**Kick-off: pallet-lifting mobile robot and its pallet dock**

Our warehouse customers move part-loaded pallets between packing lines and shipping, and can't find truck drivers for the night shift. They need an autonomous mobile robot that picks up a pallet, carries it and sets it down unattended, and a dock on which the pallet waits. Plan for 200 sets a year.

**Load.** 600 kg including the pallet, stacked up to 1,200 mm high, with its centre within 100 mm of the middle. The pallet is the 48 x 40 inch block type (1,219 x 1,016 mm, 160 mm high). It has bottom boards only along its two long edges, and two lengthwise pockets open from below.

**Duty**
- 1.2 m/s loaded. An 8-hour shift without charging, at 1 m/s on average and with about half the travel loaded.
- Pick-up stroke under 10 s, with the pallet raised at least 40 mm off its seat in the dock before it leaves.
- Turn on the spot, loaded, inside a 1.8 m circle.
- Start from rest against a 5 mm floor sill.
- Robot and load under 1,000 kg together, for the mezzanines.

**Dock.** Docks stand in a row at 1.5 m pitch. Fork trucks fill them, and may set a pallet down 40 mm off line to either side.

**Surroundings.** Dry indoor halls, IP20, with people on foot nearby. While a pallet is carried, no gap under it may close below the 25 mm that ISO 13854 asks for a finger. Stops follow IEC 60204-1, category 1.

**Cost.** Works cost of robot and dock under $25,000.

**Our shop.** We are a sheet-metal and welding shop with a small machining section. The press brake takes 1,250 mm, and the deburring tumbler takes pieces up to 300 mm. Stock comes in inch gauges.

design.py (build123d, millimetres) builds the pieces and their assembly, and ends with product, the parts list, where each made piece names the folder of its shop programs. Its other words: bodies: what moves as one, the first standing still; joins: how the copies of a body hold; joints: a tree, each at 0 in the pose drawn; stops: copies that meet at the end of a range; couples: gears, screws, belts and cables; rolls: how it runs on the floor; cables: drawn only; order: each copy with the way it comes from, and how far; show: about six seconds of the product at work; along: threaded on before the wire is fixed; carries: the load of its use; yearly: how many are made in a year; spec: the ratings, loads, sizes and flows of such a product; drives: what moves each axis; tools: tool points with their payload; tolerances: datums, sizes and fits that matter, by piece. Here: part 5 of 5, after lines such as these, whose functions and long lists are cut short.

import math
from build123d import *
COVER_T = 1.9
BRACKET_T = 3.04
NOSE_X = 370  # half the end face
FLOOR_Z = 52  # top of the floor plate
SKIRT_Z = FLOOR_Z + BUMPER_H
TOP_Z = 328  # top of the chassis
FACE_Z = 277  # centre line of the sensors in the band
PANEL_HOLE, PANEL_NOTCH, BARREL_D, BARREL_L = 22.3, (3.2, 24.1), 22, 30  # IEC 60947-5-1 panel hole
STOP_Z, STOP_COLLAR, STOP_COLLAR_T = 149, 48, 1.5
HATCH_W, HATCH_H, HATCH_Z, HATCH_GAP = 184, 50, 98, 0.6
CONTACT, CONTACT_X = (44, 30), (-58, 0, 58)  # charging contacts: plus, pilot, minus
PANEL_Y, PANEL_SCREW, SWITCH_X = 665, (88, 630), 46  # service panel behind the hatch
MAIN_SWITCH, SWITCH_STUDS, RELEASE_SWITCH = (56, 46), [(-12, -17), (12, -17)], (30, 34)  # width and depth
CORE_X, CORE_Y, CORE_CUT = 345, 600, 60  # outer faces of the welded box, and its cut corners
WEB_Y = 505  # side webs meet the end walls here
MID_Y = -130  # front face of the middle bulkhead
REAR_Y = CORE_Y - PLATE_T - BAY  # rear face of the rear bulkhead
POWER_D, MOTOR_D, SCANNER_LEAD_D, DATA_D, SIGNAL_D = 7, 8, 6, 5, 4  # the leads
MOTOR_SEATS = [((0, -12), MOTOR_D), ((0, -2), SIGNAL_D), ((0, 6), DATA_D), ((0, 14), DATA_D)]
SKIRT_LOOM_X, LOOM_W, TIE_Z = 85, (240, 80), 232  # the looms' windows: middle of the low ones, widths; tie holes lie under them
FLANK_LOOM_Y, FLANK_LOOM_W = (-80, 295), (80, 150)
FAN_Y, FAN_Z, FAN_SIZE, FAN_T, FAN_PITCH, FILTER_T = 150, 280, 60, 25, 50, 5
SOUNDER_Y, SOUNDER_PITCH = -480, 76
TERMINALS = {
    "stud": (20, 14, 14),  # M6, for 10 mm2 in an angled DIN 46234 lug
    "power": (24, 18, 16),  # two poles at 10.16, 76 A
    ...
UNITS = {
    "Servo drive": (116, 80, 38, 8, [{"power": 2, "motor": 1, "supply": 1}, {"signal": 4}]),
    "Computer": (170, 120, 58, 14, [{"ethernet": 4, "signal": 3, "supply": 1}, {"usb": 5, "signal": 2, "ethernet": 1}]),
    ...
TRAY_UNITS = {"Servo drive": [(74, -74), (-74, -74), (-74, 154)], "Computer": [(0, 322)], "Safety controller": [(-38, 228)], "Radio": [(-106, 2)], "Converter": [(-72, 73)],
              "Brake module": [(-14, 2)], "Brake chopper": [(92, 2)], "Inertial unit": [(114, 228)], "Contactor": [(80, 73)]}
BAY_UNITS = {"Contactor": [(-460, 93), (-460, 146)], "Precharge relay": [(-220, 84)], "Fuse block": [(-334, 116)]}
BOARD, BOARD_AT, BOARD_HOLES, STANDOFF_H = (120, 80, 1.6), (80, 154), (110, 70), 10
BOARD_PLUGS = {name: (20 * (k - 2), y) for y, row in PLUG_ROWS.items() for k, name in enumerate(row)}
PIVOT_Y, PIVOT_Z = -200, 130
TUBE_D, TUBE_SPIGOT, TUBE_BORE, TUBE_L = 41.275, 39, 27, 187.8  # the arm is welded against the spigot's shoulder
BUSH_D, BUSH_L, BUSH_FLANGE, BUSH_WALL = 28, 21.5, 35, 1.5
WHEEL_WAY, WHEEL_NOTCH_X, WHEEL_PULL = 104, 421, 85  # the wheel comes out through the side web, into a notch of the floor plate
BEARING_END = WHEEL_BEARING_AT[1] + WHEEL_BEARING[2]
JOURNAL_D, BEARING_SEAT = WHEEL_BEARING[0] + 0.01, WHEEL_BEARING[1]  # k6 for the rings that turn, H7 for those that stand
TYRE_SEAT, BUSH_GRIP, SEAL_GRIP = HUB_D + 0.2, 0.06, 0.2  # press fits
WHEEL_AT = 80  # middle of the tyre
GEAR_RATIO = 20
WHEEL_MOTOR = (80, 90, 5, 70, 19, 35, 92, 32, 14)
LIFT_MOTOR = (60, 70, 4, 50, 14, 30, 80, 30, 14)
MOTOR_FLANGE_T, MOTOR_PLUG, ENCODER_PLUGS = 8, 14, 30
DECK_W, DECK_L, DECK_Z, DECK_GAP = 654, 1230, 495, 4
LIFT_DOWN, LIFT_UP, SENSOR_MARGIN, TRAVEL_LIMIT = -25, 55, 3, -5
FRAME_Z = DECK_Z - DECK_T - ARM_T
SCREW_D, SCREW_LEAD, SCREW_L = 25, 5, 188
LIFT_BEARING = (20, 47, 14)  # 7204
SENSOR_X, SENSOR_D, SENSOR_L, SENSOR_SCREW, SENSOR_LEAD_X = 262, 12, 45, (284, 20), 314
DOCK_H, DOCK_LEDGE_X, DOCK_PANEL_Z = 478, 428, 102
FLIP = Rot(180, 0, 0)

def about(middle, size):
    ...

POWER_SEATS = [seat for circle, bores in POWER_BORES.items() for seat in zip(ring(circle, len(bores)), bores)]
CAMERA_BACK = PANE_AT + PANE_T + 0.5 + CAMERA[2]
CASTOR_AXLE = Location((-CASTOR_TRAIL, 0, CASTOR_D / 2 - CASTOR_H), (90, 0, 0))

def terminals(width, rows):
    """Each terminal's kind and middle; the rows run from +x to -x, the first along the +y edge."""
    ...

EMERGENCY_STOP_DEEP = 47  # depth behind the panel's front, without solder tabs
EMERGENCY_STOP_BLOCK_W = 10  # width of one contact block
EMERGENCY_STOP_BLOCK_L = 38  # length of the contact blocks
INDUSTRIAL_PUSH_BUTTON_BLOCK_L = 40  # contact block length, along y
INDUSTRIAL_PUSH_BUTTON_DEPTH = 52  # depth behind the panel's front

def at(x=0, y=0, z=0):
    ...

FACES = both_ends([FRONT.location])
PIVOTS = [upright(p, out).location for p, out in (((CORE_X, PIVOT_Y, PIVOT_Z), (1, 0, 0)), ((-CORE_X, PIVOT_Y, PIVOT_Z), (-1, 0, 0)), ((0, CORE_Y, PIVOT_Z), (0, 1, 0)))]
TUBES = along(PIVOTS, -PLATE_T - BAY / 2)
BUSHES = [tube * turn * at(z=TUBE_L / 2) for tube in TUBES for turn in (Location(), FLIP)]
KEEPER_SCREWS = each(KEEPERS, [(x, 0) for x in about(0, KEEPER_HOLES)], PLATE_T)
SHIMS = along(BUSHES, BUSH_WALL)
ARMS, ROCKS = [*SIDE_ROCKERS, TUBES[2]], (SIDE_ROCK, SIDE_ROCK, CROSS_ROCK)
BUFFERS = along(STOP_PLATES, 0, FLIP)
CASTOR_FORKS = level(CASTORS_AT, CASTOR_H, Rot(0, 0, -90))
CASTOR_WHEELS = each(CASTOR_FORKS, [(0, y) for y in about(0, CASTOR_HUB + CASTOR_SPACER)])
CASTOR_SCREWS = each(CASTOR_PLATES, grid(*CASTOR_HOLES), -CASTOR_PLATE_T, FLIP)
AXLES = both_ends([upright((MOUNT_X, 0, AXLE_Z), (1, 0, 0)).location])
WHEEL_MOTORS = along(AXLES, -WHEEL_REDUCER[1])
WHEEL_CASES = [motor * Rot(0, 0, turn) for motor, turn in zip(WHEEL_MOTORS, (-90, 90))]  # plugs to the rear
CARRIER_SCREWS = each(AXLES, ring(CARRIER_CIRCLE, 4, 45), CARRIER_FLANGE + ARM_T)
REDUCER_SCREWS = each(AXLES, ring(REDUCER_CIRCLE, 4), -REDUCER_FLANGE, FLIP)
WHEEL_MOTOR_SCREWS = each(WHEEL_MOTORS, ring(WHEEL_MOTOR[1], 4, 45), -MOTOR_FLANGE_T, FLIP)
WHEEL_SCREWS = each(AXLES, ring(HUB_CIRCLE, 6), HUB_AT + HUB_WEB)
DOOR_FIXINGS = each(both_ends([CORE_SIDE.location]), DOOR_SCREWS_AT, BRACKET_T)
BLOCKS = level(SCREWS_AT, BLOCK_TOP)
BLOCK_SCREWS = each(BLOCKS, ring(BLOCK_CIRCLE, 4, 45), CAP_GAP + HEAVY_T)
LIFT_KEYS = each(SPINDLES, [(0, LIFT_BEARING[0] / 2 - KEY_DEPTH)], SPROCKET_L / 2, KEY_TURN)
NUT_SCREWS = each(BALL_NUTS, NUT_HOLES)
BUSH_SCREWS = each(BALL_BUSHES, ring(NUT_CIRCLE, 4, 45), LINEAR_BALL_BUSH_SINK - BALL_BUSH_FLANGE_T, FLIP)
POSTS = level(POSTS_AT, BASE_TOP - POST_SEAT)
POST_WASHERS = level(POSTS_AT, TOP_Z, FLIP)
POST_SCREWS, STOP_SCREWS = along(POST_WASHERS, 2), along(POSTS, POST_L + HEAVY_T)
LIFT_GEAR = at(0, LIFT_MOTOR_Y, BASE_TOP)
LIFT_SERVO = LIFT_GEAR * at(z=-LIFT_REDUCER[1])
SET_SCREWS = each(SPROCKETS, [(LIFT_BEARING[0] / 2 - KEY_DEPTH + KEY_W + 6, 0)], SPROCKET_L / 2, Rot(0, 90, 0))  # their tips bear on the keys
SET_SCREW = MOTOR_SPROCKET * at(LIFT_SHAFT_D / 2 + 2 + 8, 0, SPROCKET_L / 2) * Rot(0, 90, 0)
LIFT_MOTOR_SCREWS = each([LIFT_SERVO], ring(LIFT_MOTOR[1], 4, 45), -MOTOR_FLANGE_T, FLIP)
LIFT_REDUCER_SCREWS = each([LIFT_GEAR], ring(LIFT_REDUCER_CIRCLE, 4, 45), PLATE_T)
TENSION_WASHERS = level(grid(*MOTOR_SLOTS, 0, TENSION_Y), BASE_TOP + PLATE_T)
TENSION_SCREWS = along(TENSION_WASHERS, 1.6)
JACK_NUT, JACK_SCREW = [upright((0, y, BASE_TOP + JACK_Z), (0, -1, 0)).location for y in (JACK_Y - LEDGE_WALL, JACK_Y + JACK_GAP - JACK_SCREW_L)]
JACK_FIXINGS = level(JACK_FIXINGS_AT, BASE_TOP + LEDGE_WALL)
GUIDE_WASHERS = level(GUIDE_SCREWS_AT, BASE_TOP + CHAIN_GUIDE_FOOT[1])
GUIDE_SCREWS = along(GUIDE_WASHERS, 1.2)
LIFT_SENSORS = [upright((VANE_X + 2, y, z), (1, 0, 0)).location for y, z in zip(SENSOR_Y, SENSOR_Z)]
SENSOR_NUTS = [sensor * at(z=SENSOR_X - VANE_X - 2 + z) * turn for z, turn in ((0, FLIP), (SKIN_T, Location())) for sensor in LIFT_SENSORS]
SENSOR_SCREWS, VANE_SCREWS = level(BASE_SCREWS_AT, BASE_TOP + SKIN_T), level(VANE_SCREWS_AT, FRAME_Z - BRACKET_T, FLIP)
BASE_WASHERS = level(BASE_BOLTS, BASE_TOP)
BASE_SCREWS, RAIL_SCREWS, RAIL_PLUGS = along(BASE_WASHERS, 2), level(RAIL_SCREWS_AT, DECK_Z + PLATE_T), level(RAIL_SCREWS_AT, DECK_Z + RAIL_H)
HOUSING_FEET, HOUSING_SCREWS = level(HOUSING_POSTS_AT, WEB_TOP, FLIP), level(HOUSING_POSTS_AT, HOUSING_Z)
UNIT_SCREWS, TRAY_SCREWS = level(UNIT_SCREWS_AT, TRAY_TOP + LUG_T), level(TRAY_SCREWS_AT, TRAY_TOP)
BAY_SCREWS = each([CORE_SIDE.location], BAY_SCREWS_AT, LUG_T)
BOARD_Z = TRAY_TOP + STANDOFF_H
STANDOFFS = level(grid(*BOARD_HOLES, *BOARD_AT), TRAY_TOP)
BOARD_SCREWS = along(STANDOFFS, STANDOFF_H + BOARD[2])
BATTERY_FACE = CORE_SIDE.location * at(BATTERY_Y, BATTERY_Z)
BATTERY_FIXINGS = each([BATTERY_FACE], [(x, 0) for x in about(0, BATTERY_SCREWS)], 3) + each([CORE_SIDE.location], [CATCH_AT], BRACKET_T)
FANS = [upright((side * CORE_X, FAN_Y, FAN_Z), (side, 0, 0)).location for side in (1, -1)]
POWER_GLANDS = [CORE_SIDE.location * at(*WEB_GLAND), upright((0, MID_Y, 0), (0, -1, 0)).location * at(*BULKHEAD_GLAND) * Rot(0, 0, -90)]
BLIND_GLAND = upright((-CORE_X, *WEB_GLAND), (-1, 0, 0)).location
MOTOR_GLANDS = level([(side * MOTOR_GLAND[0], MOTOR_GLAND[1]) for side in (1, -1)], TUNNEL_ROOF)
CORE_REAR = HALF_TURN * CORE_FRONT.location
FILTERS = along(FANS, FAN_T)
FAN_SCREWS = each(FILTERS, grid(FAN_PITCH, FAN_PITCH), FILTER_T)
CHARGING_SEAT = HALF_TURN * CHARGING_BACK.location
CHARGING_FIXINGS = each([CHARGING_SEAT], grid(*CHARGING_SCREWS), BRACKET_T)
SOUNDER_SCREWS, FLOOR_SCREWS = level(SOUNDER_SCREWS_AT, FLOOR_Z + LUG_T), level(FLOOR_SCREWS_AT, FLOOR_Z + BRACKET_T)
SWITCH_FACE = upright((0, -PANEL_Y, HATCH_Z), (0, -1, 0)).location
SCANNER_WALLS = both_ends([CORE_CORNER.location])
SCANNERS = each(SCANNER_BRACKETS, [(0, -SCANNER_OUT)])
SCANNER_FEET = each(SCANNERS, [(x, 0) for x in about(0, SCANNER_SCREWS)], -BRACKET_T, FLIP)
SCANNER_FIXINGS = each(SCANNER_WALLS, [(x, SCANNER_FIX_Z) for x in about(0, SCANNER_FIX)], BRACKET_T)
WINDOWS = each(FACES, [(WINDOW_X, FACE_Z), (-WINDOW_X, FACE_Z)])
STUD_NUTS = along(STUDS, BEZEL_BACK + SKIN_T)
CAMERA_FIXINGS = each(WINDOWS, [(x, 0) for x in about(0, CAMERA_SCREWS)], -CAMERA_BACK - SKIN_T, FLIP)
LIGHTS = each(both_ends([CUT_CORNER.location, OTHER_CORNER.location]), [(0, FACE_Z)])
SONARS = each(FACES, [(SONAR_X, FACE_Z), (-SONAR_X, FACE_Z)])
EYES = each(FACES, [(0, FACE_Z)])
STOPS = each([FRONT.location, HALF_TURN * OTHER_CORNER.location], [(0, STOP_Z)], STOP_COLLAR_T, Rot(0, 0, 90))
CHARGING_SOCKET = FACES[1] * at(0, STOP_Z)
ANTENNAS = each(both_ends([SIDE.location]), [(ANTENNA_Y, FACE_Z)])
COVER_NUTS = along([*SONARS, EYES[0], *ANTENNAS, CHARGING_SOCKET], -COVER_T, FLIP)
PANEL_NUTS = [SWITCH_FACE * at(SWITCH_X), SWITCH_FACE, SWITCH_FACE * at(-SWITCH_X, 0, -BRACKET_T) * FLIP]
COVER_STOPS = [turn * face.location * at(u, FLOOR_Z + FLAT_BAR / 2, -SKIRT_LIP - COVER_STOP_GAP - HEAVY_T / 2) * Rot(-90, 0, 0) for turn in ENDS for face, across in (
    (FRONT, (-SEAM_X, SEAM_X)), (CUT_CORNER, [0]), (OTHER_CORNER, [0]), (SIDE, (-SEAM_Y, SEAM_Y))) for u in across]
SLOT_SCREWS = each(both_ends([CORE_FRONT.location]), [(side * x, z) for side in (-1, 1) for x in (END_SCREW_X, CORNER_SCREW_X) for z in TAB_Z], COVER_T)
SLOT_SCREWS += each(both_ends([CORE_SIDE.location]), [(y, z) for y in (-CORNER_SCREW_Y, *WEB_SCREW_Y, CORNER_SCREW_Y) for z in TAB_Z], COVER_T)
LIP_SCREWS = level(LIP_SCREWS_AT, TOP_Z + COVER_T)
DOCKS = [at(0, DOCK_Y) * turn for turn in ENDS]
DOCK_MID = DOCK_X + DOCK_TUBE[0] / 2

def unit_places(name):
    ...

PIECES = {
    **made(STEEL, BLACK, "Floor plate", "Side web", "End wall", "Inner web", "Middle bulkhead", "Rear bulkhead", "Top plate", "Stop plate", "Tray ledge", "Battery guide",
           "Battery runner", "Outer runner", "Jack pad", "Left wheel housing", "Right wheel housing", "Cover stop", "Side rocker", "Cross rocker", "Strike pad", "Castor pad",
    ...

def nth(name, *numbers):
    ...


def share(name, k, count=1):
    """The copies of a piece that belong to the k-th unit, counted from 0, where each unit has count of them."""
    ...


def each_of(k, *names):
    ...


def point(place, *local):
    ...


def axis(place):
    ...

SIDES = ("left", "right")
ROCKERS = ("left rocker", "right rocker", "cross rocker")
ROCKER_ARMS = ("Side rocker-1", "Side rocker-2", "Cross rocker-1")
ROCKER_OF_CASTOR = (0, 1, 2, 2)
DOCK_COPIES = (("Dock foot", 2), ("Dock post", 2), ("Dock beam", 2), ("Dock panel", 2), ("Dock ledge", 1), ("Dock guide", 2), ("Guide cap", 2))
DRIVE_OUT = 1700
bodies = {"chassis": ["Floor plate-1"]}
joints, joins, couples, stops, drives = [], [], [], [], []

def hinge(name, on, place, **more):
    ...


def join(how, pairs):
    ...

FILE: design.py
for k, rocker in enumerate(ROCKERS):
    pads = share("Strike pad", k, 2)
    bodies[rocker] = [ROCKER_ARMS[k], f"Pivot tube-{k + 1}", *pads, *share("Pivot bush", k, 2), *share("Pivot shim", k, 2)]
    hinge(rocker, "chassis", ARMS[k], range=[-ROCKS[k], ROCKS[k]], holds_by="load")  # the floor under its wheels sets its angle
    stops += [{"joint": rocker, "at": end, "between": [pad, buffer]} for end, pad, buffer in zip((-ROCKS[k], ROCKS[k]), pads, share("Rocker buffer", k, 2))]
    join("weld", [(ROCKER_ARMS[k], piece) for piece in (f"Pivot tube-{k + 1}", *pads)])
    join("press", [(bush, f"Pivot tube-{k + 1}") for bush in share("Pivot bush", k, 2)])

for k, owner in enumerate(ROCKER_OF_CASTOR):
    bodies[ROCKERS[owner]] += [*each_of(k, "Castor pad", "Castor plate"), *share("Castor screw, thread lock", k, 4)]
    bodies[f"castor {k + 1} swivel"] = each_of(k, "Castor fork")
    hinge(f"castor {k + 1} swivel", ROCKERS[owner], CASTOR_FORKS[k])
    for n in (2 * k, 2 * k + 1):
        bodies[f"castor wheel {n + 1}"] = each_of(n, "Castor wheel")
        hinge(f"castor wheel {n + 1}", f"castor {k + 1} swivel", CASTOR_WHEELS[n] * CASTOR_AXLE)
    join("weld", [(ROCKER_ARMS[owner], f"Castor pad-{k + 1}")])

for k, side in enumerate(SIDES):
    wheel, rotor = f"{side} wheel", f"{side} wheel rotor"
    bodies[ROCKERS[k]] += [*each_of(k, "Wheel carrier", "Circlip", "Shaft seal", "Wheel reducer case", "Wheel motor stator", "Wheel motor brake", "Wheel motor encoder"),
                           *share("Wheel bearing outer ring", k, 2), *[c for name in ("Carrier screw, thread lock", "Reducer screw, thread lock", "Wheel motor screw, thread lock") for c in share(name, k, 4)]]
    bodies[wheel] = [*each_of(k, "Wheel shaft", "Bearing spacer", "Wheel shaft nut", "Wheel key", "Wheel hub", "Tyre", "Wheel reducer output"),
                     *share("Wheel bearing inner ring", k, 2), *share("Wheel screw, thread lock", k, 6)]
    bodies[rotor] = each_of(k, "Wheel motor rotor", "Wheel reducer input")
    hinge(wheel, ROCKERS[k], AXLES[k] * at(z=WHEEL_AT) * (FLIP if k else Location()))  # both turn forward about +x
    hinge(rotor, ROCKERS[k], WHEEL_MOTORS[k] * (FLIP if k else Location()))
    couples.append({"follows": rotor, "drive": wheel, "ratio": GEAR_RATIO, "between": each_of(k, "Wheel reducer input", "Wheel reducer output"), "unit": True})
    drives.append({"joint": wheel, "by": each_of(k, "Wheel motor stator", "Wheel motor rotor"), "rated": 43, "peak": 110, "speed": 860, "brake": True})  # 1.5 m/s
    join("press", [each_of(k, "Tyre", "Wheel hub"), each_of(k, "Shaft seal", "Wheel carrier")])
    join("press", [(race, f"Wheel shaft-{k + 1}") for race in share("Wheel bearing inner ring", k, 2)])

bodies["deck"] = ["Lift frame-1", "Lift deck-1", "Sensor vane-1", *[c for name, count in (
    ("Ball nut", 4), ("Ball nut screw, thread lock", 24), ("Ball bush", 4), ("Ball bush screw, thread lock", 16), ("Vane screw, thread lock", 2),
    ("Pallet rail", 2), ("Rail wall", 2), ("Rail foot", 6), ("Rail screw, thread lock", 6), ("Grip pad", 2), ("Rail plug", 6)) for c in share(name, 0, count)]]
joints.append({"name": "lift", "type": "slide", "on": "chassis", "moves": "deck", "at": [0, 0, FRAME_Z], "axis": [0, 0, 1], "range": [LIFT_DOWN, LIFT_UP]})
stops += [{"joint": "lift", "at": LIFT_DOWN, "between": ["Ball bush-1", "Stop sleeve-1"]}, {"joint": "lift", "at": LIFT_UP, "between": ["Ball bush-1", "Stop washer-1"]}]
# Motor and gearing would give 25 kN; the drive limits its current to what the hard stops bear.
drives.append({"joint": "lift", "by": ["Lift motor stator-1", "Lift motor rotor-1"], "rated": 12000, "peak": 18000, "speed": 12, "brake": True})
for k in range(4):
    screw = f"lift screw {k + 1}"
    bodies[screw] = [*each_of(k, "Ball screw", "Screw sprocket", "Short set screw, thread lock", "Lift key", "Lift shaft nut"), *share("Lift bearing inner ring", k, 2)]
    hinge(screw, "chassis", BLOCKS[k])
    couples.append({"follows": screw, "drive": "lift", "ratio": -360 / SCREW_LEAD, "between": each_of(k, "Ball screw", "Ball nut"), "unit": True})
bodies["lift sprocket"] = ["Lift reducer output-1", "Motor sprocket-1", "Sprocket set screw, thread lock-1"]
bodies["lift rotor"] = ["Lift motor rotor-1", "Lift reducer input-1"]
hinge("lift sprocket", "chassis", LIFT_GEAR)
hinge("lift rotor", "chassis", LIFT_SERVO)
# The motor's sprocket drives the four screws from the chain's back, so it turns the other way; the chain is not crossed
couples += [{"follows": "lift sprocket", "drive": f"lift screw {n}", "between": ["Motor sprocket-1", f"Screw sprocket-{n}"], "belt": "Chain-1", "crossed": True} for n in range(1, 5)]
couples.append({"follows": "lift rotor", "drive": "lift sprocket", "ratio": GEAR_RATIO, "between": ["Lift reducer input-1", "Lift reducer output-1"], "unit": True})

# Pallet and dock are not fast to the robot. The pallet lies on the ledges until the rails take it, and the dock stays behind
# as the robot drives out; both are slides as seen from the robot
# A standing pallet can't tip the dock's sides, as the feet reach past the ledges' edges; one that lands on a guide's slope prises each foot's anchor with up to 12 kN.
# Each foot needs a bonded M12 anchor of grade 8.8, 110 deep in C20/25, good for 14 kN. The anchors go in on site and are not drawn
bodies["pallet"] = ["Pallet-1"]
joints.append({"name": "pallet", "type": "slide", "on": "chassis", "moves": "pallet", "at": [0, 0, DOCK_H], "axis": [0, 0, 1], "range": [0, LIFT_UP], "loose": True})
for k, side in enumerate(SIDES):
    bodies[f"{side} dock"] = [c for name, count in DOCK_COPIES for c in share(name, k, count)]
    joints.append({"name": f"{side} dock", "type": "slide", "on": "chassis", "moves": f"{side} dock", "at": point(DOCKS[k], DOCK_MID), "axis": [0, 1, 0], "range": [0, DRIVE_OUT], "loose": True})
    feet, posts, beams, panels, (ledge,), guides, caps = [share(name, k, count) for name, count in DOCK_COPIES]
    join("weld", [*zip(feet, posts), *[(post, other) for post in posts for other in (*beams, *panels, ledge)], *zip(guides, caps), *[(guide, ledge) for guide in guides]])  # MAG
    join("weld", [(ledge, beams[1]), *[(panel, beam) for panel in panels for beam in beams]])  # stitched

WEBS, WALLS, INNER_WEBS, BULKHEADS = nth("Side web", 1, 2), nth("End wall", 1, 2), nth("Inner web", 1, 2), ["Middle bulkhead-1", "Rear bulkhead-1"]
join("weld", [(deck, plate) for deck in ("Floor plate-1", "Top plate-1") for plate in WEBS + WALLS + INNER_WEBS + BULKHEADS])  # MAG fillets, stitched; seam sealer between the stitches
join("weld", [(web, plate) for web in WEBS for plate in WALLS + BULKHEADS] + [(web, plate) for web in INNER_WEBS for plate in (WALLS[0], BULKHEADS[0])])
join("weld", [(stop, plate) for k, plates in enumerate((*zip(WEBS, INNER_WEBS), (WALLS[1], BULKHEADS[1]))) for plate in plates for stop in share("Stop plate", k, 2)])
WHEEL_HOUSINGS = each_of(0, "Left wheel housing", "Right wheel housing")
join("weld", [(housing, plate) for housing in WHEEL_HOUSINGS for plate in ("Floor plate-1", BULKHEADS[0], "Motor tunnel-1")] + [("Motor tunnel-1", "Floor plate-1")])
join("weld", [*zip(nth("Tray ledge", 1, 2), BULKHEADS), *[(nut, "Top plate-1") for nut in share("Weld nut", 0, 8)]])
FLOOR_BARS = ["Battery guide-1", *nth("Battery runner", 1, 2), *nth("Outer runner", 1, 2), *share("Cover stop", 0, len(COVER_STOPS))]
join("weld", [(bar, "Floor plate-1") for bar in FLOOR_BARS + share("Jack pad", 0, 4)])
for k in range(2):
    rail, wall, pad = each_of(k, "Pallet rail", "Rail wall", "Grip pad")
    join("weld", [(rail, wall), *[(foot, side) for foot in share("Rail foot", k, 3) for side in (rail, wall)]])
    join("glue", [(pad, rail)])
    join("snap", [(plug, rail) for plug in share("Rail plug", k, 3)])
join("rests", [(sleeve, "Lift base-1") for sleeve in share("Stop sleeve", 0, 4)])  # captive on the posts
join("press", [(dowel, "Lift base-1") for dowel in nth("Dowel", 1, 2)])
CAMERA_COVERS = ["Upper left corner cover-1", "Upper right corner cover-1", "Upper left corner cover-2", "Upper right corner cover-2"]
for k, cover in enumerate(CAMERA_COVERS):
    join("press", [(stud, cover) for stud in share("Clinch stud", k, 2)])
    join("glue", [each_of(k, "Camera window", "Camera bezel"), (f"Signal light-{k + 1}", cover)])  # acrylic foam tape
BUMPERS = [strip for name in ("End bumper", "Corner bumper", "Mirrored corner bumper", "Side bumper") for strip in nth(name, 1, 2)]
join("glue", [(strip, "Floor plate-1") for strip in BUMPERS])
join("glue", [("Warning plate-1", "Lift housing-1"), ("Hatch frame-1", "Lower end cover-1"), *[(magnet, "Hatch frame-1") for magnet in nth("Hatch magnet", 1, 2)]])

TRIMS = {WALLS[0]: ["Long edge trim-1", *nth("Short edge trim", 3, 4)], BULKHEADS[0]: ["Long edge trim-2"]}
TRIMS |= {web: each_of(k, "Side edge trim", "Short edge trim") for k, web in enumerate(WEBS)}
CURTAINS = {BULKHEADS[1]: ["Long curtain-1"], WALLS[1]: ["Long curtain-2", *nth("Short curtain", 1, 2)]}
join("glue", [(rubber, plate) for plate, pieces in (TRIMS | CURTAINS).items() for rubber in pieces])
join("snap", [("Grommet-1", "Top plate-1"), ("Power gland-1", WEBS[0]), ("Power gland-2", BULKHEADS[0]), ("Blind gland-1", WEBS[1]), *[(gland, "Motor tunnel-1") for gland in nth("Motor gland", 1, 2)]])
join("glue", [each_of(k, "Scanner collar", "Safety scanner") for k in range(2)])
join("magnet", [("Hatch-1", magnet) for magnet in nth("Hatch magnet", 1, 2)])

# ================================================================ product: cables
# 48 V, 50 A lasting and 150 A peak: battery with its own fuse - 80 A main fuse - main switch - fuse block (10 mm2), all outside the side web, away from the wheels.
# 48 V for the drives: fuse block - contactor 1 - contactor 2 - branch fuses - three servo drives (2 x 4 mm2, 20 A lasting, 60 A peak) and the brake chopper.
# The precharge relay with its resistor bridges contactor 2 only. At a reset contactor 1 and the relay close (2.4 A at most), and contactor 2 a second later.
# 48 V for charging: charging contacts - contactor 3 - fuse block. The safety controller closes it only while the pilot contact meets the charger.
# The charging socket goes through a 16 A fuse straight to the battery's side of the main switch: the cable charger wakes a flat pack and brings back the 24 V.
# 24 V, 10 A, from the converter, 140 W in all: computer, safety controller, radio, control board, inertial unit, brake module and the drives' logic.
# Each servo drive feeds one motor by one cable and reads its encoder by another. The brake module feeds the three 24 V spring brakes.
# The safety controller reads both stop buttons, both scanners, both wheel encoders, the brake release switch and the travel height sensor on two channels,
# and the reset button, the pilot contact and each contactor's mirror contact. Unless all three contactors read open, it gives no reset and the robot stays at the charger.
# It picks the scanners' fields by the wheels' speed and direction, and allows the narrow docking field under 0.3 m/s only.
# Where the flag leaves the travel height sensor it stops the lift, unless the scanners see both sides of the dock in their contour fields.
# It holds the drives' quick stop and safe torque off, the brake module, the precharge relay and the contactors' coils. At a stop the motors brake at 1.2 m/s2,
# into the battery or the chopper; at standstill, or as soon as the speed leaves that ramp, it cuts torque and contactors and the brakes close (IEC 60204-1, category 1).
# The keyed brake release frees the wheel brakes at the brake module, for towing, and opens two contacts. Torque needs both shut, so a broken wire keeps it off too.
# The computer feeds and reads four depth cameras, the front camera (5 V, USB) and four ultrasonic sensors.
# Ethernet, from the computer: both scanners' range data, safety controller, radio and service socket.
# CAN: computer - control board - left drive - right drive - lift drive - inertial unit - battery.
# The control board (24 V, 1 A) switches four signal lights, two fans and the sounder, and reads both lift limit sensors and the safety controller's state.
# The looms are drawn lead by lead, without the ties that bind them to the bulkheads' holes
CABLE_BEND = 3.6  # diameters
SIGNAL_Z, DATA_Z, LINK_Z, POWER_Z = 280, 290, 296, 303  # the looms' heights over the tray
LOOM_FRONT, LOOM_REAR = MID_Y + 45, REAR_Y - 40  # here they gather for the bulkheads' windows
DROP_Y, BAND_Y, FLANK_X = 565, 632, 392  # down to the skirt's windows; along the band at its ends and sides
BAY_X, THIN_BAY_X, TROUGH_Z = 446, 432, 59  # thick and thin leads in the power bay; the battery's leads lie on the wheel door's foot
RISER_KNEES = ((8, 160), (-20, 210))  # the power loom rises behind the pivot tube, and bows forward for its bend into the bulkhead
RED_LEAD, BLACK_LEAD, MOTOR_LEAD, DATA_LEAD, SAFETY_LEAD, SIGNAL_LEAD = [f"{colour} plastic" for colour in ("red", "black", "orange", "blue", "yellow", "grey")]
cables, free_terminals, free_seats = [], {}, list(POWER_SEATS)


def cable(d, finish, *corners, end_on="chassis"):
    """Straight runs with round corners. The last bend of one that ends on a rocker moves with it; the run before hangs free."""
    points = [Vector(c) for c in corners]
    ways = [(b - a).normalized() for a, b in zip(points, points[1:])]
    stations = [(points[0], ways[0])]
    for corner, a, b in zip(points[1:], ways, ways[1:]):
        reach = CABLE_BEND * d * math.tan(math.radians(a.get_angle(b)) / 2)
        stations += [(corner - a * reach, a), (corner + b * reach, b)] if reach > 1 else [(corner, (a + b).normalized())]
    through = zip(["chassis"] * (len(stations) - 2) + [end_on] * 3, [*stations, (points[-1], ways[-1])])
    cables.append({"d": d, "finish": finish, "through": [[body, [round(v, 2) for v in p], [round(v, 3) for v in way]] for body, (p, way) in through]})


def next_terminal(name, kind, k):
    length, width, height, fins, rows = UNITS[name]
    free = free_terminals.setdefault((name, kind, k), [(x, y) for found, x, y in terminals(width, rows) if found == kind])
    return point(unit_places(name)[k], *free.pop(0), height + TERMINALS[kind][2])


def socket(name, kind, z, k=0):
    """A lead's first two corners: the next free terminal of that kind on a unit on the tray, and the loom's height above it."""
    x, y, top = next_terminal(name, kind, k)
    return [(x, y, top), (x, y, z)]


def bay_socket(name, kind, k=0, x=BAY_X):
    """The same for a unit in the power bay, whose terminals face outward."""
    top, y, z = next_terminal(name, kind, k)
    return [(top, y, z), (x, y, z)]


def through_glands(d, start=BAY_X):
    """From the power bay through the next free seat of that size in the side web's gland, up beside the rocker, and through the middle bulkhead's."""
    seat, bore = free_seats.pop([bore for seat, bore in free_seats].index(d))
    (_, y, low), (x, _, high) = [point(gland, *seat) for gland in POWER_GLANDS]
    knees = [(x, y + aside, z) for aside, z in RISER_KNEES]
    return [(start, y, low), (x, y, low), *knees, (x, knees[1][1], high), (x, LOOM_FRONT, high)]


def board_plug(name, z=SIGNAL_Z, dx=0):
    x, y = BOARD_AT[0] + BOARD_PLUGS[name][0] + dx, BOARD_AT[1] + BOARD_PLUGS[name][1]
    return [(x, y, BOARD_Z + BOARD[2]), (x, y, z)]


def link(d, finish, start, end):
    cable(d, finish, *start, *end[::-1])


def lane(end, x, z):
    """Where a lead enters the loom to the front (end 0), or the curtains' slits to the rear."""
    return (x, LOOM_REAR, FACE_Z) if end else (x, LOOM_FRONT, z)


def to_skirt(end, x, z=FACE_Z, low_z=HATCH_Z):
    """Along the loom and down to a window behind the lower covers."""
    y, start = DROP_Y if end else -DROP_Y, lane(end, x, z)
    return [start, (x, y, start[2]), (x, y, low_z)]


for stud in SWITCH_STUDS:  # round the corner, under the scanner
    x, y, z = point(SWITCH_FACE * at(SWITCH_X, 0, -BRACKET_T), MAIN_SWITCH[0] / 2 + TERMINALS["stud"][2], *stud)
    cable(POWER_D, RED_LEAD, *bay_socket("Fuse block", "stud"), (BAY_X, -WEB_Y, z + 20), (NOSE_X - 5, y, z), (x, y, z))
drive_bus, between = bay_socket("Contactor", "stud", 1), bay_socket("Contactor", "stud", 1)
link(POWER_D, RED_LEAD, drive_bus, bay_socket("Fuse block", "stud"))
for lead, up, x in ((RED_LEAD, 14, 400), (BLACK_LEAD, -14, 410)):
    plug = point(BATTERY_FACE, -90, up, 38)
    cable(POWER_D, lead, *bay_socket("Fuse block", "stud"), (x, PIVOT_Y, TROUGH_Z), (x, 80, TROUGH_Z), (plug[0], plug[1] - 25, plug[2]), plug)
link(POWER_D, RED_LEAD, bay_socket("Fuse block", "stud") + through_glands(POWER_D), socket("Contactor", "stud", POWER_Z, 2))
to_rear = (130, 270, POWER_Z)
for lead, start, side in ((RED_LEAD, socket("Contactor", "stud", POWER_Z, 2), 1), (BLACK_LEAD, [*bay_socket("Fuse block", "stud"), *through_glands(POWER_D), to_rear], -1)):
    x, y, z = point(CHARGING_SEAT, side * CONTACT_X[2], 0, TERMINALS["stud"][2])
    cable(POWER_D, lead, *start, *to_skirt(1, side * 70), (side * 70, CORE_Y + 12, z), (x, y - 10, z), (x, y, z))
link(POWER_D, RED_LEAD, bay_socket("Fuse block", "stud"), bay_socket("Contactor", "stud"))
link(POWER_D, RED_LEAD, bay_socket("Contactor", "stud"), between)
for stud in (between, drive_bus):
    link(SIGNAL_D, RED_LEAD, bay_socket("Precharge relay", "wire", x=THIN_BAY_X), [stud[0], (THIN_BAY_X, *stud[0][1:])])
for k in range(3):
    link(MOTOR_D, BLACK_LEAD, bay_socket("Fuse block", "power") + through_glands(MOTOR_D), socket("Servo drive", "power", DATA_Z, k))
link(MOTOR_D, BLACK_LEAD, socket("Servo drive", "power", DATA_Z, 1), socket("Brake chopper", "power", DATA_Z))
link(DATA_D, BLACK_LEAD, bay_socket("Fuse block", "supply", x=THIN_BAY_X) + through_glands(DATA_D, THIN_BAY_X), socket("Converter", "supply", SIGNAL_Z))
cable(SCANNER_LEAD_D, BLACK_LEAD, *bay_socket("Fuse block", "supply", x=THIN_BAY_X), *through_glands(SCANNER_LEAD_D, THIN_BAY_X), to_rear, *to_skirt(1, 58), (58, CORE_Y + 24, HATCH_Z),
      (0, BAND_Y + 15, STOP_Z), point(CHARGING_SOCKET, 0, 0, -26))
plug, inside = point(BATTERY_FACE, -90, 0, 20), through_glands(SIGNAL_D, FLANK_X)
link(SIGNAL_D, DATA_LEAD, [plug, (plug[0], plug[1] - 25, plug[2]), *[(FLANK_X, y, TROUGH_Z) for y in (80, -80)], *inside], socket("Inertial unit", "signal", SIGNAL_Z))
for name, k in (("Precharge relay", 0), *[("Contactor", k) for k in (0, 0, 1, 1)]):  # coils and mirror contacts
    link(SIGNAL_D, SAFETY_LEAD, bay_socket(name, "pair", k, THIN_BAY_X) + through_glands(SIGNAL_D, THIN_BAY_X), socket("Safety controller", "pair", LINK_Z))
for _ in range(2):
    link(SIGNAL_D, SAFETY_LEAD, socket("Contactor", "pair", LINK_Z, 2), socket("Safety controller", "pair", LINK_Z))
for end in (board_plug("supply"), *[socket(name, "supply", DATA_Z) for name in ("Inertial unit", "Radio", "Safety controller", "Computer", "Brake module")],
            *[socket("Servo drive", "supply", SIGNAL_Z, k) for k in range(3)]):
    link(SIGNAL_D, BLACK_LEAD, socket("Converter", "supply", end[1][2]), end)

size, case, brake, encoder = WHEEL_MOTOR[0], *WHEEL_MOTOR[6:]
for k in range(2):  # down beside the tray, through the tunnel's roof, and in a sagging run to the wheel motors
    leads = ((MOTOR_LEAD, socket("Servo drive", "motor", SIGNAL_Z, k), 0, 15 - case), (SAFETY_LEAD, socket("Brake module", "pair", SIGNAL_Z - 8), 0, -case - brake / 2),
             (DATA_LEAD, socket("Servo drive", "signal", SIGNAL_Z - 8, k), ENCODER_PLUGS / 4, -case - brake - encoder / 2),
             (SAFETY_LEAD, socket("Safety controller", "signal", LINK_Z), -ENCODER_PLUGS / 4, -case - brake - encoder / 2))
    for (seat, d), (lead, start, aside, back_z) in zip(MOTOR_SEATS, leads):
        (x, y, _), plug = point(MOTOR_GLANDS[k], *seat), point(WHEEL_CASES[k], aside, size / 2 + MOTOR_PLUG, back_z)
        cable(d, lead, *start, (x, y, start[1][2]), (x, y, plug[2] - 20), (plug[0], y, plug[2]), plug, end_on=ROCKERS[k])
size, case, brake, encoder = LIFT_MOTOR[0], *LIFT_MOTOR[6:]
z = SIGNAL_Z
for d, lead, start, x, half, back_z in ((MOTOR_D, MOTOR_LEAD, socket("Servo drive", "motor", z, 2), 50, 13, 15 - case), (SIGNAL_D, SAFETY_LEAD, socket("Brake module", "pair", z), -40, 9, -case - brake / 2),
                                        (DATA_D, DATA_LEAD, socket("Servo drive", "signal", z, 2), -48, ENCODER_PLUGS / 2, -case - brake - encoder / 2)):
    plug = point(LIFT_SERVO, math.copysign(half, x), (size + MOTOR_PLUG) / 2, back_z)
    cable(d, lead, *start, lane(0, x, z), (x, plug[1], z), (x, plug[1], plug[2]), plug)

link(SIGNAL_D, DATA_LEAD, socket("Computer", "signal", DATA_Z), board_plug("can in", DATA_Z))
link(SIGNAL_D, DATA_LEAD, board_plug("can out"), socket("Servo drive", "signal", SIGNAL_Z))
for k in range(2):
    link(SIGNAL_D, DATA_LEAD, socket("Servo drive", "signal", SIGNAL_Z - 14, k), socket("Servo drive", "signal", SIGNAL_Z - 14, k + 1))
link(SIGNAL_D, DATA_LEAD, socket("Servo drive", "signal", SIGNAL_Z + 5, 2), socket("Inertial unit", "signal", SIGNAL_Z + 5))
link(DATA_D, DATA_LEAD, socket("Computer", "ethernet", DATA_Z), socket("Radio", "ethernet", DATA_Z))
link(DATA_D, DATA_LEAD, socket("Computer", "ethernet", POWER_Z), socket("Safety controller", "ethernet", POWER_Z))
for end in (*[socket("Servo drive", "signal", LINK_Z, k) for k in range(3)], board_plug("safety", LINK_Z), socket("Brake module", "signal", LINK_Z)):
    link(SIGNAL_D, SAFETY_LEAD, socket("Safety controller", "signal", LINK_Z), end)
y = 31 - PANEL_Y
for name, x, z in (("Safety controller", -52, HATCH_Z - 12), ("Safety controller", -56, HATCH_Z - 7), ("Brake module", -60, HATCH_Z + 11)):  # the brake release switch
    cable(SIGNAL_D, SAFETY_LEAD, *socket(name, "pair", LINK_Z), *to_skirt(0, x, LINK_Z, z), (x, y, z), (-RELEASE_SWITCH[0] / 2, y, z))
pilot = point(CHARGING_SEAT, 0, 0, TERMINALS["stud"][2])
cable(SIGNAL_D, SAFETY_LEAD, *socket("Safety controller", "wire", LINK_Z), *to_skirt(1, -58), (-58, CORE_Y + 18, HATCH_Z), (0, CORE_Y + 30, HATCH_Z), pilot)
cable(DATA_D, DATA_LEAD, *socket("Computer", "ethernet", DATA_Z), *to_skirt(0, -65, DATA_Z), (-65, -CORE_Y - 4, HATCH_Z), (-SWITCH_X, 40 - PANEL_Y, HATCH_Z), (-SWITCH_X, 26 - PANEL_Y, HATCH_Z))
cable(DATA_D, DATA_LEAD, *socket("Computer", "usb", DATA_Z), lane(0, 60, DATA_Z), (60, -400, DATA_Z), (0, -DROP_Y, FACE_Z), (0, -BAND_Y, FACE_Z), point(EYES[0], 0, 0, -BARREL_L))

for end in range(2):
    forth = 1 if end else -1
    for side in (1, -1):
        camera, sonar = [next(point(place, 0, 0, z) for place in places if place.position.X * side > 0 and place.position.Y * forth > 0) for places, z in ((WINDOWS, -CAMERA_BACK), (SONARS, -BARREL_L))]
        for d, kind, x, y, plug in ((DATA_D, "usb", side * 109, forth * BAND_Y, camera), (SIGNAL_D, "signal", side * 102, forth * (BAND_Y + 8), sonar)):
            cable(d, DATA_LEAD, *socket("Computer", kind, DATA_Z), lane(end, x, FACE_Z), (x, y, FACE_Z), (plug[0], y, FACE_Z), plug)
        for channel in (1, -1):
            terminal, beside, behind = [point(STOPS[end], channel * EMERGENCY_STOP_BLOCK_W / 2, side * forth * (EMERGENCY_STOP_BLOCK_L / 2 + out), 8 - EMERGENCY_STOP_DEEP - deep)
                                        for out, deep in ((0, 0), (18, 0), (18, 32))]
            if end:
                aside = 5 * side - 2.5 * channel
                x, y = SKIRT_LOOM_X + aside, BAND_Y - aside
                way = [*to_skirt(end, x), (x, y, HATCH_Z), (CORE_X - CORE_CUT, y, terminal[2]), behind, beside]
            else:
                x, z = side * 74 - 3 * channel, terminal[2] - 8
                way = [*to_skirt(end, x, DATA_Z, z), (x, -CORE_Y - 8, z), (x, *terminal[1:])]
            cable(SIGNAL_D, SAFETY_LEAD, *socket("Safety controller", "wire", DATA_Z), *way, terminal)
    for d, lead, name, kind, x, up in ((SCANNER_LEAD_D, SAFETY_LEAD, "Safety controller", "signal", -forth * 94, 8), (DATA_D, DATA_LEAD, "Computer", "ethernet", -forth * 85, 20)):
        plug, bend = [point(SCANNERS[end], u, -34, up) for u in (-44, -56)]
        z = HATCH_Z if end else plug[2] - 20
        cable(d, lead, *socket(name, kind, LINK_Z), *to_skirt(end, x, LINK_Z, z), (x, forth * BAND_Y, z), (2.5 * x, bend[1], plug[2]), bend, plug)
    terminal, x = point(EYES[1], 0, forth * (INDUSTRIAL_PUSH_BUTTON_BLOCK_L / 2 - 6), -INDUSTRIAL_PUSH_BUTTON_DEPTH), 3 * forth
    cable(SIGNAL_D, SAFETY_LEAD, *socket("Safety controller", "wire", DATA_Z), lane(1, x, FACE_Z), (x, CORE_Y + 12, FACE_Z), (0, BAND_Y + 4, terminal[2]), terminal)

for k, side in enumerate((1, -1)):  # out through the side webs' windows
    for forth, y in zip((-1, 1), FLANK_LOOM_Y):
        light = next(place for place in LIGHTS if place.position.X * side > 0 and place.position.Y * forth > 0)
        plug, bend = [point(light, 0, 0, -COVER_T - z) for z in (4, 24)]
        cable(SIGNAL_D, SIGNAL_LEAD, *board_plug(f"{SIDES[k]} lights", SIGNAL_Z, 2 * forth), (side * 280, y + 20, SIGNAL_Z), (bend[0], y + 20, SIGNAL_Z), bend, plug)
    fan = point(FANS[k], side * FAN_SIZE / 2, 0, FAN_T / 2)
    cable(SIGNAL_D, SIGNAL_LEAD, *board_plug("fans", SIGNAL_Z, 2 * side), (side * 280, 240, SIGNAL_Z), (fan[0], 240, fan[2]), fan)
    antenna = point(ANTENNAS[k], 0, 0, -14)
    way_round = [(-280, FLANK_LOOM_Y[0], DATA_Z), (-FLANK_X - 20, FLANK_LOOM_Y[0], DATA_Z), (-FLANK_X - 20, *antenna[1:])] if k else [(280, *antenna[1:])]
    cable(SIGNAL_D, BLACK_LEAD, *socket("Radio", "coax", DATA_Z), *way_round, antenna)
for place, lead, start, y in zip(LIFT_SENSORS, (SIGNAL_LEAD, SIGNAL_LEAD, SAFETY_LEAD), (board_plug("lift low"), board_plug("lift high"), socket("Safety controller", "signal", DATA_Z)), (-6, 0, 6)):
    sensor = point(place, 0, 0, SENSOR_L)
    cable(SIGNAL_D, lead, *start, (SENSOR_LEAD_X, y, SIGNAL_Z), (SENSOR_LEAD_X, y, TOP_Z + 8), (SENSOR_LEAD_X, *sensor[1:]), sensor)
cable(SIGNAL_D, SIGNAL_LEAD, *board_plug("sounder"), lane(0, 66, SIGNAL_Z), (66, -300, SIGNAL_Z), (0, SOUNDER_Y, SIGNAL_Z), (0, SOUNDER_Y, FLOOR_Z + 30))

# ================================================================ product: order of assembly
UP, DOWN = [0, 0, 1], [0, 0, -1]


def put(names, way=None, travel=60):
    return [{"put": [names] if isinstance(names, str) else names, **({"from": list(way), "travel": travel} if way else {})}]


def one_by_one(names, way, travel=60):
    return [step for name in names for step in put(name, way, travel)]


def fit(name, places, numbers=None, travel=40):
    """Copies that go in along their own axes, from the side of their heads; one step for each direction."""
    ways = {}
    for n in numbers or range(1, len(places) + 1):
        ways.setdefault(tuple(axis(places[n - 1])), []).append(f"{name}-{n}")
    return [step for way, names in ways.items() for step in put(names, way, travel)]


def fit_share(name, places, k, count, travel=40):
    return fit(name, places, range(k * count + 1, (k + 1) * count + 1), travel)


def group(name, steps, way, travel):
    return [{"group": name, "steps": steps}, *put(f"@{name}", way, travel)]


def back(way):
    return [-v for v in way]


def chassis_steps():
    """The upright plates are slotted together round the stop plates, and set into the floor plate; the top plate squares them before they are welded."""
    box = put(BULKHEADS[0]) + put("Tray ledge-1", UP, 160) + put(INNER_WEBS, UP, 300)
    for k in range(2):
        box += put(share("Stop plate", k, 2), axis(PIVOTS[k]), 220) + put(WEBS[k], axis(PIVOTS[k]))
    rear = axis(PIVOTS[2])
    box += put(BULKHEADS[1], UP, 300) + put("Tray ledge-2", UP, 160) + put(share("Stop plate", 2, 2), rear, 220) + put(WALLS[1], rear) + put(WALLS[0], back(rear))
    steps = put("Floor plate-1") + put(share("Jack pad", 0, 4), DOWN) + put(FLOOR_BARS, UP) + group("box", box, UP, 60) + put(WHEEL_HOUSINGS, UP, 300) + put("Motor tunnel-1", UP, 300)
    steps += group("top", put("Top plate-1") + put(share("Weld nut", 0, 8), DOWN), UP, 60) + fit("Rocker buffer", BUFFERS, travel=30)
    return steps + fit("Power gland", POWER_GLANDS, travel=20) + fit("Blind gland", [BLIND_GLAND], travel=20) + fit("Motor gland", MOTOR_GLANDS, travel=20)


def drive_steps(k):
    out = axis(AXLES[k])
    carrier, seal, shaft, spacer, nut, clip, key = each_of(k, "Wheel carrier", "Shaft seal", "Wheel shaft", "Bearing spacer", "Wheel shaft nut", "Circlip", "Wheel key")
    inner, outer = [each_of(2 * k + n, "Wheel bearing outer ring", "Wheel bearing inner ring") for n in range(2)]
    hub = put(carrier) + put(seal, out, 20) + put(outer, back(out), 90) + put(shaft, out, 120) + put(spacer, back(out), 100) + put(inner, back(out), 80)
    hub += put(nut, back(out), 60) + put(clip, back(out), 60) + put(key, UP, 20)
    steps = group(f"hub {k}", hub, back(out), 130) + fit_share("Carrier screw, thread lock", CARRIER_SCREWS, k, 4)
    steps += put(each_of(k, "Wheel reducer case", "Wheel reducer output", "Wheel reducer input"), back(out)) + fit_share("Reducer screw, thread lock", REDUCER_SCREWS, k, 4)
    return steps + put(each_of(k, "Wheel motor stator", "Wheel motor rotor", "Wheel motor brake", "Wheel motor encoder"), back(out)) + fit_share("Wheel motor screw, thread lock", WHEEL_MOTOR_SCREWS, k, 4)


def wheel_steps(k):
    out = axis(AXLES[k])
    steps = [{"group": f"wheel {k}", "steps": put(f"Wheel hub-{k + 1}") + put(f"Tyre-{k + 1}", out, 80)},
             {"put": [f"@wheel {k}"], "path": [[out[0] * WHEEL_PULL, 0, 0], [0, 0, SKIRT_Z], [out[0] * 130, 0, 0]]}]
    return steps + fit_share("Wheel screw, thread lock", WHEEL_SCREWS, k, 6) + put(f"Wheel door-{k + 1}", out, 130) + fit_share("Door screw, thread lock", DOOR_FIXINGS, k, 4)


def rocker_steps(k):
    castors = [n for n, owner in enumerate(ROCKER_OF_CASTOR) if owner == k]
    steps = put(ROCKER_ARMS[k]) + put(f"Pivot tube-{k + 1}", axis(TUBES[k]), 130) + put([f"Castor pad-{n + 1}" for n in castors], DOWN)
    steps += put(share("Strike pad", k, 2), UP) + fit_share("Pivot bush", BUSHES, k, 2)
    steps += drive_steps(k) if k < len(SIDES) else []
    for n in castors:
        steps += put(each_of(n, "Castor plate", "Castor fork") + share("Castor wheel", n, 2), DOWN) + fit_share("Castor screw, thread lock", CASTOR_SCREWS, n, 4, 20)
    steps = group(ROCKERS[k], steps + fit_share("Pivot shim", SHIMS, k, 2, 20), DOWN, 240)
    steps += put(f"Pivot pin-{k + 1}", axis(PIVOTS[k]), 230) + put(f"Keeper plate-{k + 1}", UP, 20)
    return steps + fit_share("Keeper screw, thread lock", KEEPER_SCREWS, k, 2) + (wheel_steps(k) if k < len(SIDES) else [])


def tray_steps():
    units = [f"{name}-{len(BAY_UNITS.get(name, [])) + n + 1}" for name, places in TRAY_UNITS.items() for n in range(len(places))]
    tray = put("Electronics tray-1") + put(units, UP) + fit("Unit screw, locking nylon patch", UNIT_SCREWS)
    tray += fit("Standoff", STANDOFFS) + put("Control board-1", UP) + fit("Board screw, locking nylon patch", BOARD_SCREWS)
    return group("tray", tray, UP, 400) + fit("Tray screw, thread lock", TRAY_SCREWS)


def electric_steps():
    units = [copy for name, places in BAY_UNITS.items() for copy in share(name, 0, len(places))]
    steps = put("Grommet-1", UP, 20) + [{"put": units, "path": [[10, 0, 0], [0, 0, 12], [130, 0, 0]]}]  # over the cover stop
    steps += fit("Power bay screw, locking nylon patch", BAY_SCREWS)
    for (plate, trims), (x, y) in zip(TRIMS.items(), ((0, -45), (0, 45), (45, 0), (-45, 0))):
        steps.append({"put": trims, "path": [[0, 0, 15], [x, y, 0], *[[0, 0, 120]] * (plate in BULKHEADS)]})
    steps += [{"put": CURTAINS[BULKHEADS[1]], "path": [[0, -45, 0], [0, 0, 120]]}] + put(CURTAINS[WALLS[1]], axis(CORE_REAR), 120)
    steps += fit("Fan", FANS) + fit("Fan filter", FILTERS) + fit("Fan screw, locking nylon patch", FAN_SCREWS)  # both blow inward
    steps += put("Sounder-1", UP, 300) + fit("Sounder screw, locking nylon patch", SOUNDER_SCREWS)
    front, rear = axis(FACES[0]), axis(FACES[1])
    panel = put("Service panel-1") + put(["Main switch-1", "Brake release switch-1"], rear) + put("Service socket-1", front) + fit("Panel nut", PANEL_NUTS)
    charging = put("Charging bracket-1") + put(["Charging block-1", *nth("Charging contact", 1, 2, 3)], rear) + fit("Charging block screw, locking nylon patch", CHARGING_FIXINGS)
    steps += group("service panel", panel, front, 100) + group("charging", charging, rear, 100) + fit("Floor screw, thread lock", FLOOR_SCREWS)
    for k in range(2):
        scanner = put(f"Scanner bracket-{k + 1}") + put(each_of(k, "Safety scanner", "Scanner window"), UP) + fit_share("Scanner screw, thread lock", SCANNER_FEET, k, 2, 20)
        scanner += put(f"Scanner collar-{k + 1}", back(axis(SCANNER_WALLS[k])))
        steps += group(f"scanner {k}", scanner, axis(SCANNER_WALLS[k]), 150) + fit_share("Scanner bracket screw, thread lock", SCANNER_FIXINGS, k, 2)
    return steps


def lift_steps():
    steps = put("Lift base-1") + put(nth("Dowel", 1, 2), UP)
    for k in range(4):
        bearings = put(f"Bearing block-{k + 1}") + [step for n in range(2) for step in put(each_of(2 * k + n, "Lift bearing outer ring", "Lift bearing inner ring"), UP)]
        steps += group(f"block {k}", bearings, UP, 60) + put(f"Bearing cap-{k + 1}", UP) + fit_share("Block screw, thread lock", BLOCK_SCREWS, k, 4)
    gear = put("Motor plate-1") + put(each_of(0, "Lift reducer case", "Lift reducer output", "Lift reducer input"), DOWN) + fit("Lift reducer screw, thread lock", LIFT_REDUCER_SCREWS)
    gear += put(each_of(0, "Lift motor stator", "Lift motor rotor", "Lift motor brake", "Lift motor encoder"), DOWN) + fit("Lift motor screw, thread lock", LIFT_MOTOR_SCREWS)
    gear += put("Motor sprocket-1", UP) + fit("Sprocket set screw, thread lock", [SET_SCREW])
    steps += group("gearmotor", gear, UP, 230) + put("Jack bracket-1", UP) + fit("Jack bracket screw, thread lock", JACK_FIXINGS)
    steps += put(share("Chain guide", 0, 4), UP) + fit("Chain guide washer", GUIDE_WASHERS) + fit("Chain guide screw, locking nylon patch", GUIDE_SCREWS)
    steps += fit("Guide post", POSTS) + fit("Post washer", POST_WASHERS) + fit("Post screw, thread lock", POST_SCREWS) + put(share("Stop sleeve", 0, 4), UP, 200)
    steps += put("Sensor bracket-1", UP) + fit("Sensor bracket screw, thread lock", SENSOR_SCREWS) + fit("Lift limit sensor", LIFT_SENSORS[:2])
    steps += fit("Travel height sensor", LIFT_SENSORS[2:]) + fit("Sensor nut", SENSOR_NUTS)
    frame = put("Lift frame-1") + put(share("Ball bush", 0, 4), UP) + put("Sensor vane-1", DOWN) + fit("Vane screw, thread lock", VANE_SCREWS)
    for k in range(4):
        frame += put(each_of(k, "Ball screw", "Ball nut"), UP, 200)
        frame += fit("Lift key", LIFT_KEYS, [k + 1], 20) + put(f"Screw sprocket-{k + 1}", DOWN, 80) + fit("Short set screw, thread lock", SET_SCREWS, [k + 1], 20)
    frame += fit("Ball bush screw, thread lock", BUSH_SCREWS) + fit("Ball nut screw, thread lock", NUT_SCREWS)  # finger-tight: the frame hangs on them, and nuts and bushes still float
    steps += group("frame", frame, UP, 260) + put(share("Lift shaft nut", 0, 4), DOWN, 30)
    steps += [{"put": ["Chain-1"], "in_place": "wound"}]  # closed by its link with all four nuts at one height
    front = axis(JACK_SCREW)
    steps += group("jack screw", put("Jack screw-1") + put("Jack lock nut-1", back(front), 30), front, 30)  # tensions the chain
    steps += fit("Motor plate washer", TENSION_WASHERS) + fit("Motor plate screw, thread lock", TENSION_SCREWS)
    steps = group("lift", steps, UP, 220) + fit("Base washer", BASE_WASHERS) + fit("Base screw, thread lock", BASE_SCREWS)
    # Only now, on the bolted base and with the frame run down, the screws of nuts and bushes get their thread lock and torque, one by one.
    return steps + put(share("Stop washer", 0, 4), UP) + fit("Stop screw, thread lock", STOP_SCREWS)


def stop_button_steps(k):
    out = axis(STOPS[k])
    steps = put(each_of(k, "Stop button collar"), out) + put(each_of(k, "Emergency stop body", "Emergency stop head"), out)
    return steps + one_by_one(each_of(k, "Emergency stop nut", "Emergency stop contacts"), back(out), 20)

def cover_steps():
    steps = put(share("Housing post", 0, 6), UP) + fit("Housing post screw, thread lock", HOUSING_FEET)
    for k in range(2):
        out, aside = axis(FACES[k]), axis(ANTENNAS[k])
        lower = put(f"Lower end cover-{k + 1}")
        if k == 0:
            lower += put("Hatch frame-1", back(out)) + put(nth("Hatch magnet", 1, 2), back(out)) + put("Hatch-1", out) + stop_button_steps(k)
        else:
            lower += put("Charging socket-1", out) + fit("Cover nut", COVER_NUTS, [8])
        upper = put(f"Upper end cover-{k + 1}") + fit_share("Ultrasonic sensor", SONARS, k, 2) + fit_share("Cover nut", COVER_NUTS, k, 2)
        if k == 0:
            upper += put(["Front camera-1", "Front camera lens-1"], out) + fit("Cover nut", COVER_NUTS, [5])
        else:
            upper += put(["Reset button body-1", "Reset button cap-1"], out) + one_by_one(["Reset button nut-1", "Reset button contacts-1"], back(out), 25)
        side = put(f"Upper side cover-{k + 1}") + fit("Antenna", ANTENNAS, [k + 1]) + fit("Cover nut", COVER_NUTS, [6 + k])
        corners = [[a + b for a, b in zip(out, way)] for way in (aside, back(aside))]
        steps += put(f"Scanner corner cover-{k + 1}", corners[0], 200)
        steps += group("stop corner", put("Stop corner cover-1") + stop_button_steps(k), corners[1], 200) if k else put("Plain corner cover-1", corners[1], 200)
        for n, way in enumerate(corners, 2 * k):
            camera = put(f"Camera bracket-{n + 1}") + put(f"Depth camera-{n + 1}", out) + fit_share("Camera screw, thread lock", CAMERA_FIXINGS, n, 2)
            corner = put(CAMERA_COVERS[n]) + put(share("Clinch stud", n, 2), out) + put(f"Signal light-{n + 1}", back(axis(LIGHTS[n])), 20)
            corner += put(f"Camera bezel-{n + 1}", back(out), 20) + put(f"Camera window-{n + 1}", back(out), 20) + group(f"camera {n}", camera, back(out), 20)
            steps += group(f"corner {n}", corner + fit_share("Stud nut", STUD_NUTS, n, 2, 15), way, 200)
        steps += group(f"lower end {k}", lower, out, 130) + group(f"upper end {k}", upper, out, 130)
        steps += put(f"Lower side cover-{k + 1}", aside, 140) + group(f"upper side {k}", side, aside, 140)
    steps += fit("Cover screw, thread lock", SLOT_SCREWS) + fit("Band screw, thread lock", LIP_SCREWS)
    steps += put("Lift housing-1", UP, 230) + fit("Housing screw, thread lock", HOUSING_SCREWS) + put("Warning plate-1", UP) + put("Lift deck-1", UP, 150)
    for k in range(2):
        rail = put(f"Pallet rail-{k + 1}") + put(f"Rail wall-{k + 1}", DOWN, 130) + put(share("Rail foot", k, 3), DOWN) + put(f"Grip pad-{k + 1}", UP)
        steps += group(f"rail {k}", rail, UP, 60)
    return steps + fit("Rail screw, thread lock", RAIL_SCREWS, travel=140) + fit("Rail plug", RAIL_PLUGS)


def dock_steps(k):
    feet, posts, beams, panels, (ledge,), guides, caps = [share(name, k, count) for name, count in DOCK_COPIES]
    out, rear = axis(ANTENNAS[k]), axis(FACES[1 - k])
    steps = put(beams[0]) + put(posts[0], back(rear)) + put(posts[1], rear) + put(beams[1], UP) + put(feet, DOWN) + put(ledge, UP)
    steps += put(panels[0], back(out)) + put(panels[1], out) + one_by_one(guides, UP) + put(caps, UP)
    return group(f"dock {k}", steps, out, 200)


order = chassis_steps() + [step for k in range(3) for step in rocker_steps(k)] + electric_steps() + lift_steps() + tray_steps() + one_by_one(BUMPERS, UP, 20)
order += put("Battery-1", axis(BATTERY_FACE), 800) + put("Battery catch-1", axis(BATTERY_FACE)) + fit("Battery screw, thread lock", BATTERY_FIXINGS)
order += cover_steps() + dock_steps(0) + dock_steps(1) + put("Pallet-1", UP, 200)

PAYLOAD = 600
SET_DOWN, RAISED = [{"lift": height, "pallet": height} for height in (0, LIFT_UP - SENSOR_MARGIN)]
DOCKED, DRIVEN_OUT = [{"roll": way, "left dock": way, "right dock": way} for way in (0, DRIVE_OUT)]

product = {
    "name": "Pallet-lifting autonomous mobile robot, 600 kg, with pallet dock",
    "yearly": 200,
    "pieces": PIECES,
    "bodies": bodies,
    "joins": joins,
    "joints": joints,
    "stops": stops,
    "couples": couples,
    "drives": drives,
    "cables": cables,
    "rolls": {"along": [0, -1, 0], "wheels": [[f"{side} wheel", f"Tyre-{k + 1}"] for k, side in enumerate(SIDES)] + [[f"castor wheel {k}", f"Castor wheel-{k}"] for k in range(1, 9)]},
    "tools": [{"on": "Lift deck-1", "at": [0, 0, DECK_Z], "payload_kg": PAYLOAD}],  # the load stands on both rails; its point is taken between them
    "carries": [{"on": nth("Grip pad", 1, 2), "newtons": round(PAYLOAD * 9.81)}],
    "tolerances": {"Wheel shaft": {"features": [{"at": [JOURNAL_D / 2, 0, BEARING_END - 5], "size": [-0.008, 0.006], "ra": 0.8}]},
                   "Wheel carrier": {"features": [{"at": [BEARING_SEAT / 2, 0, BEARING_END - 5], "size": "H7"}]},
                   "Wheel hub": {"features": [{"at": [TYRE_SEAT / 2, 0, WHEEL_AT], "size": "js7"}]},
                   "Pivot tube": {"features": [{"at": [BUSH_D / 2, 0, z], "size": "H7"} for z in about(0, TUBE_L - BUSH_L)]},
                   "Bearing block": {"features": [{"at": [LIFT_BEARING[1] / 2, 0, -LIFT_BEARING[2]], "size": "H7"}]}},
    "order": order,
    "show": [{"move": {"lift": LIFT_DOWN + SENSOR_MARGIN}, "seconds": 0.8},
             {"move": SET_DOWN, "seconds": 0.8},
             {"move": RAISED, "seconds": 0.7},
             {"move": DRIVEN_OUT, "seconds": 2},
             {"move": DOCKED, "seconds": 1.5},
             {"move": SET_DOWN, "seconds": 0.7}],
    # A shift's mean is 300 W: 156 for the 24 V side, 115 for travel at 1 m/s, half of it laden, 29 for starts and lifts. Nine tenths of 2880 Wh last 8.6 h.
    "spec": {"grams": 368000, "volts": 48, "watts": 300, "run_hours": 8, "ip": 20},
}
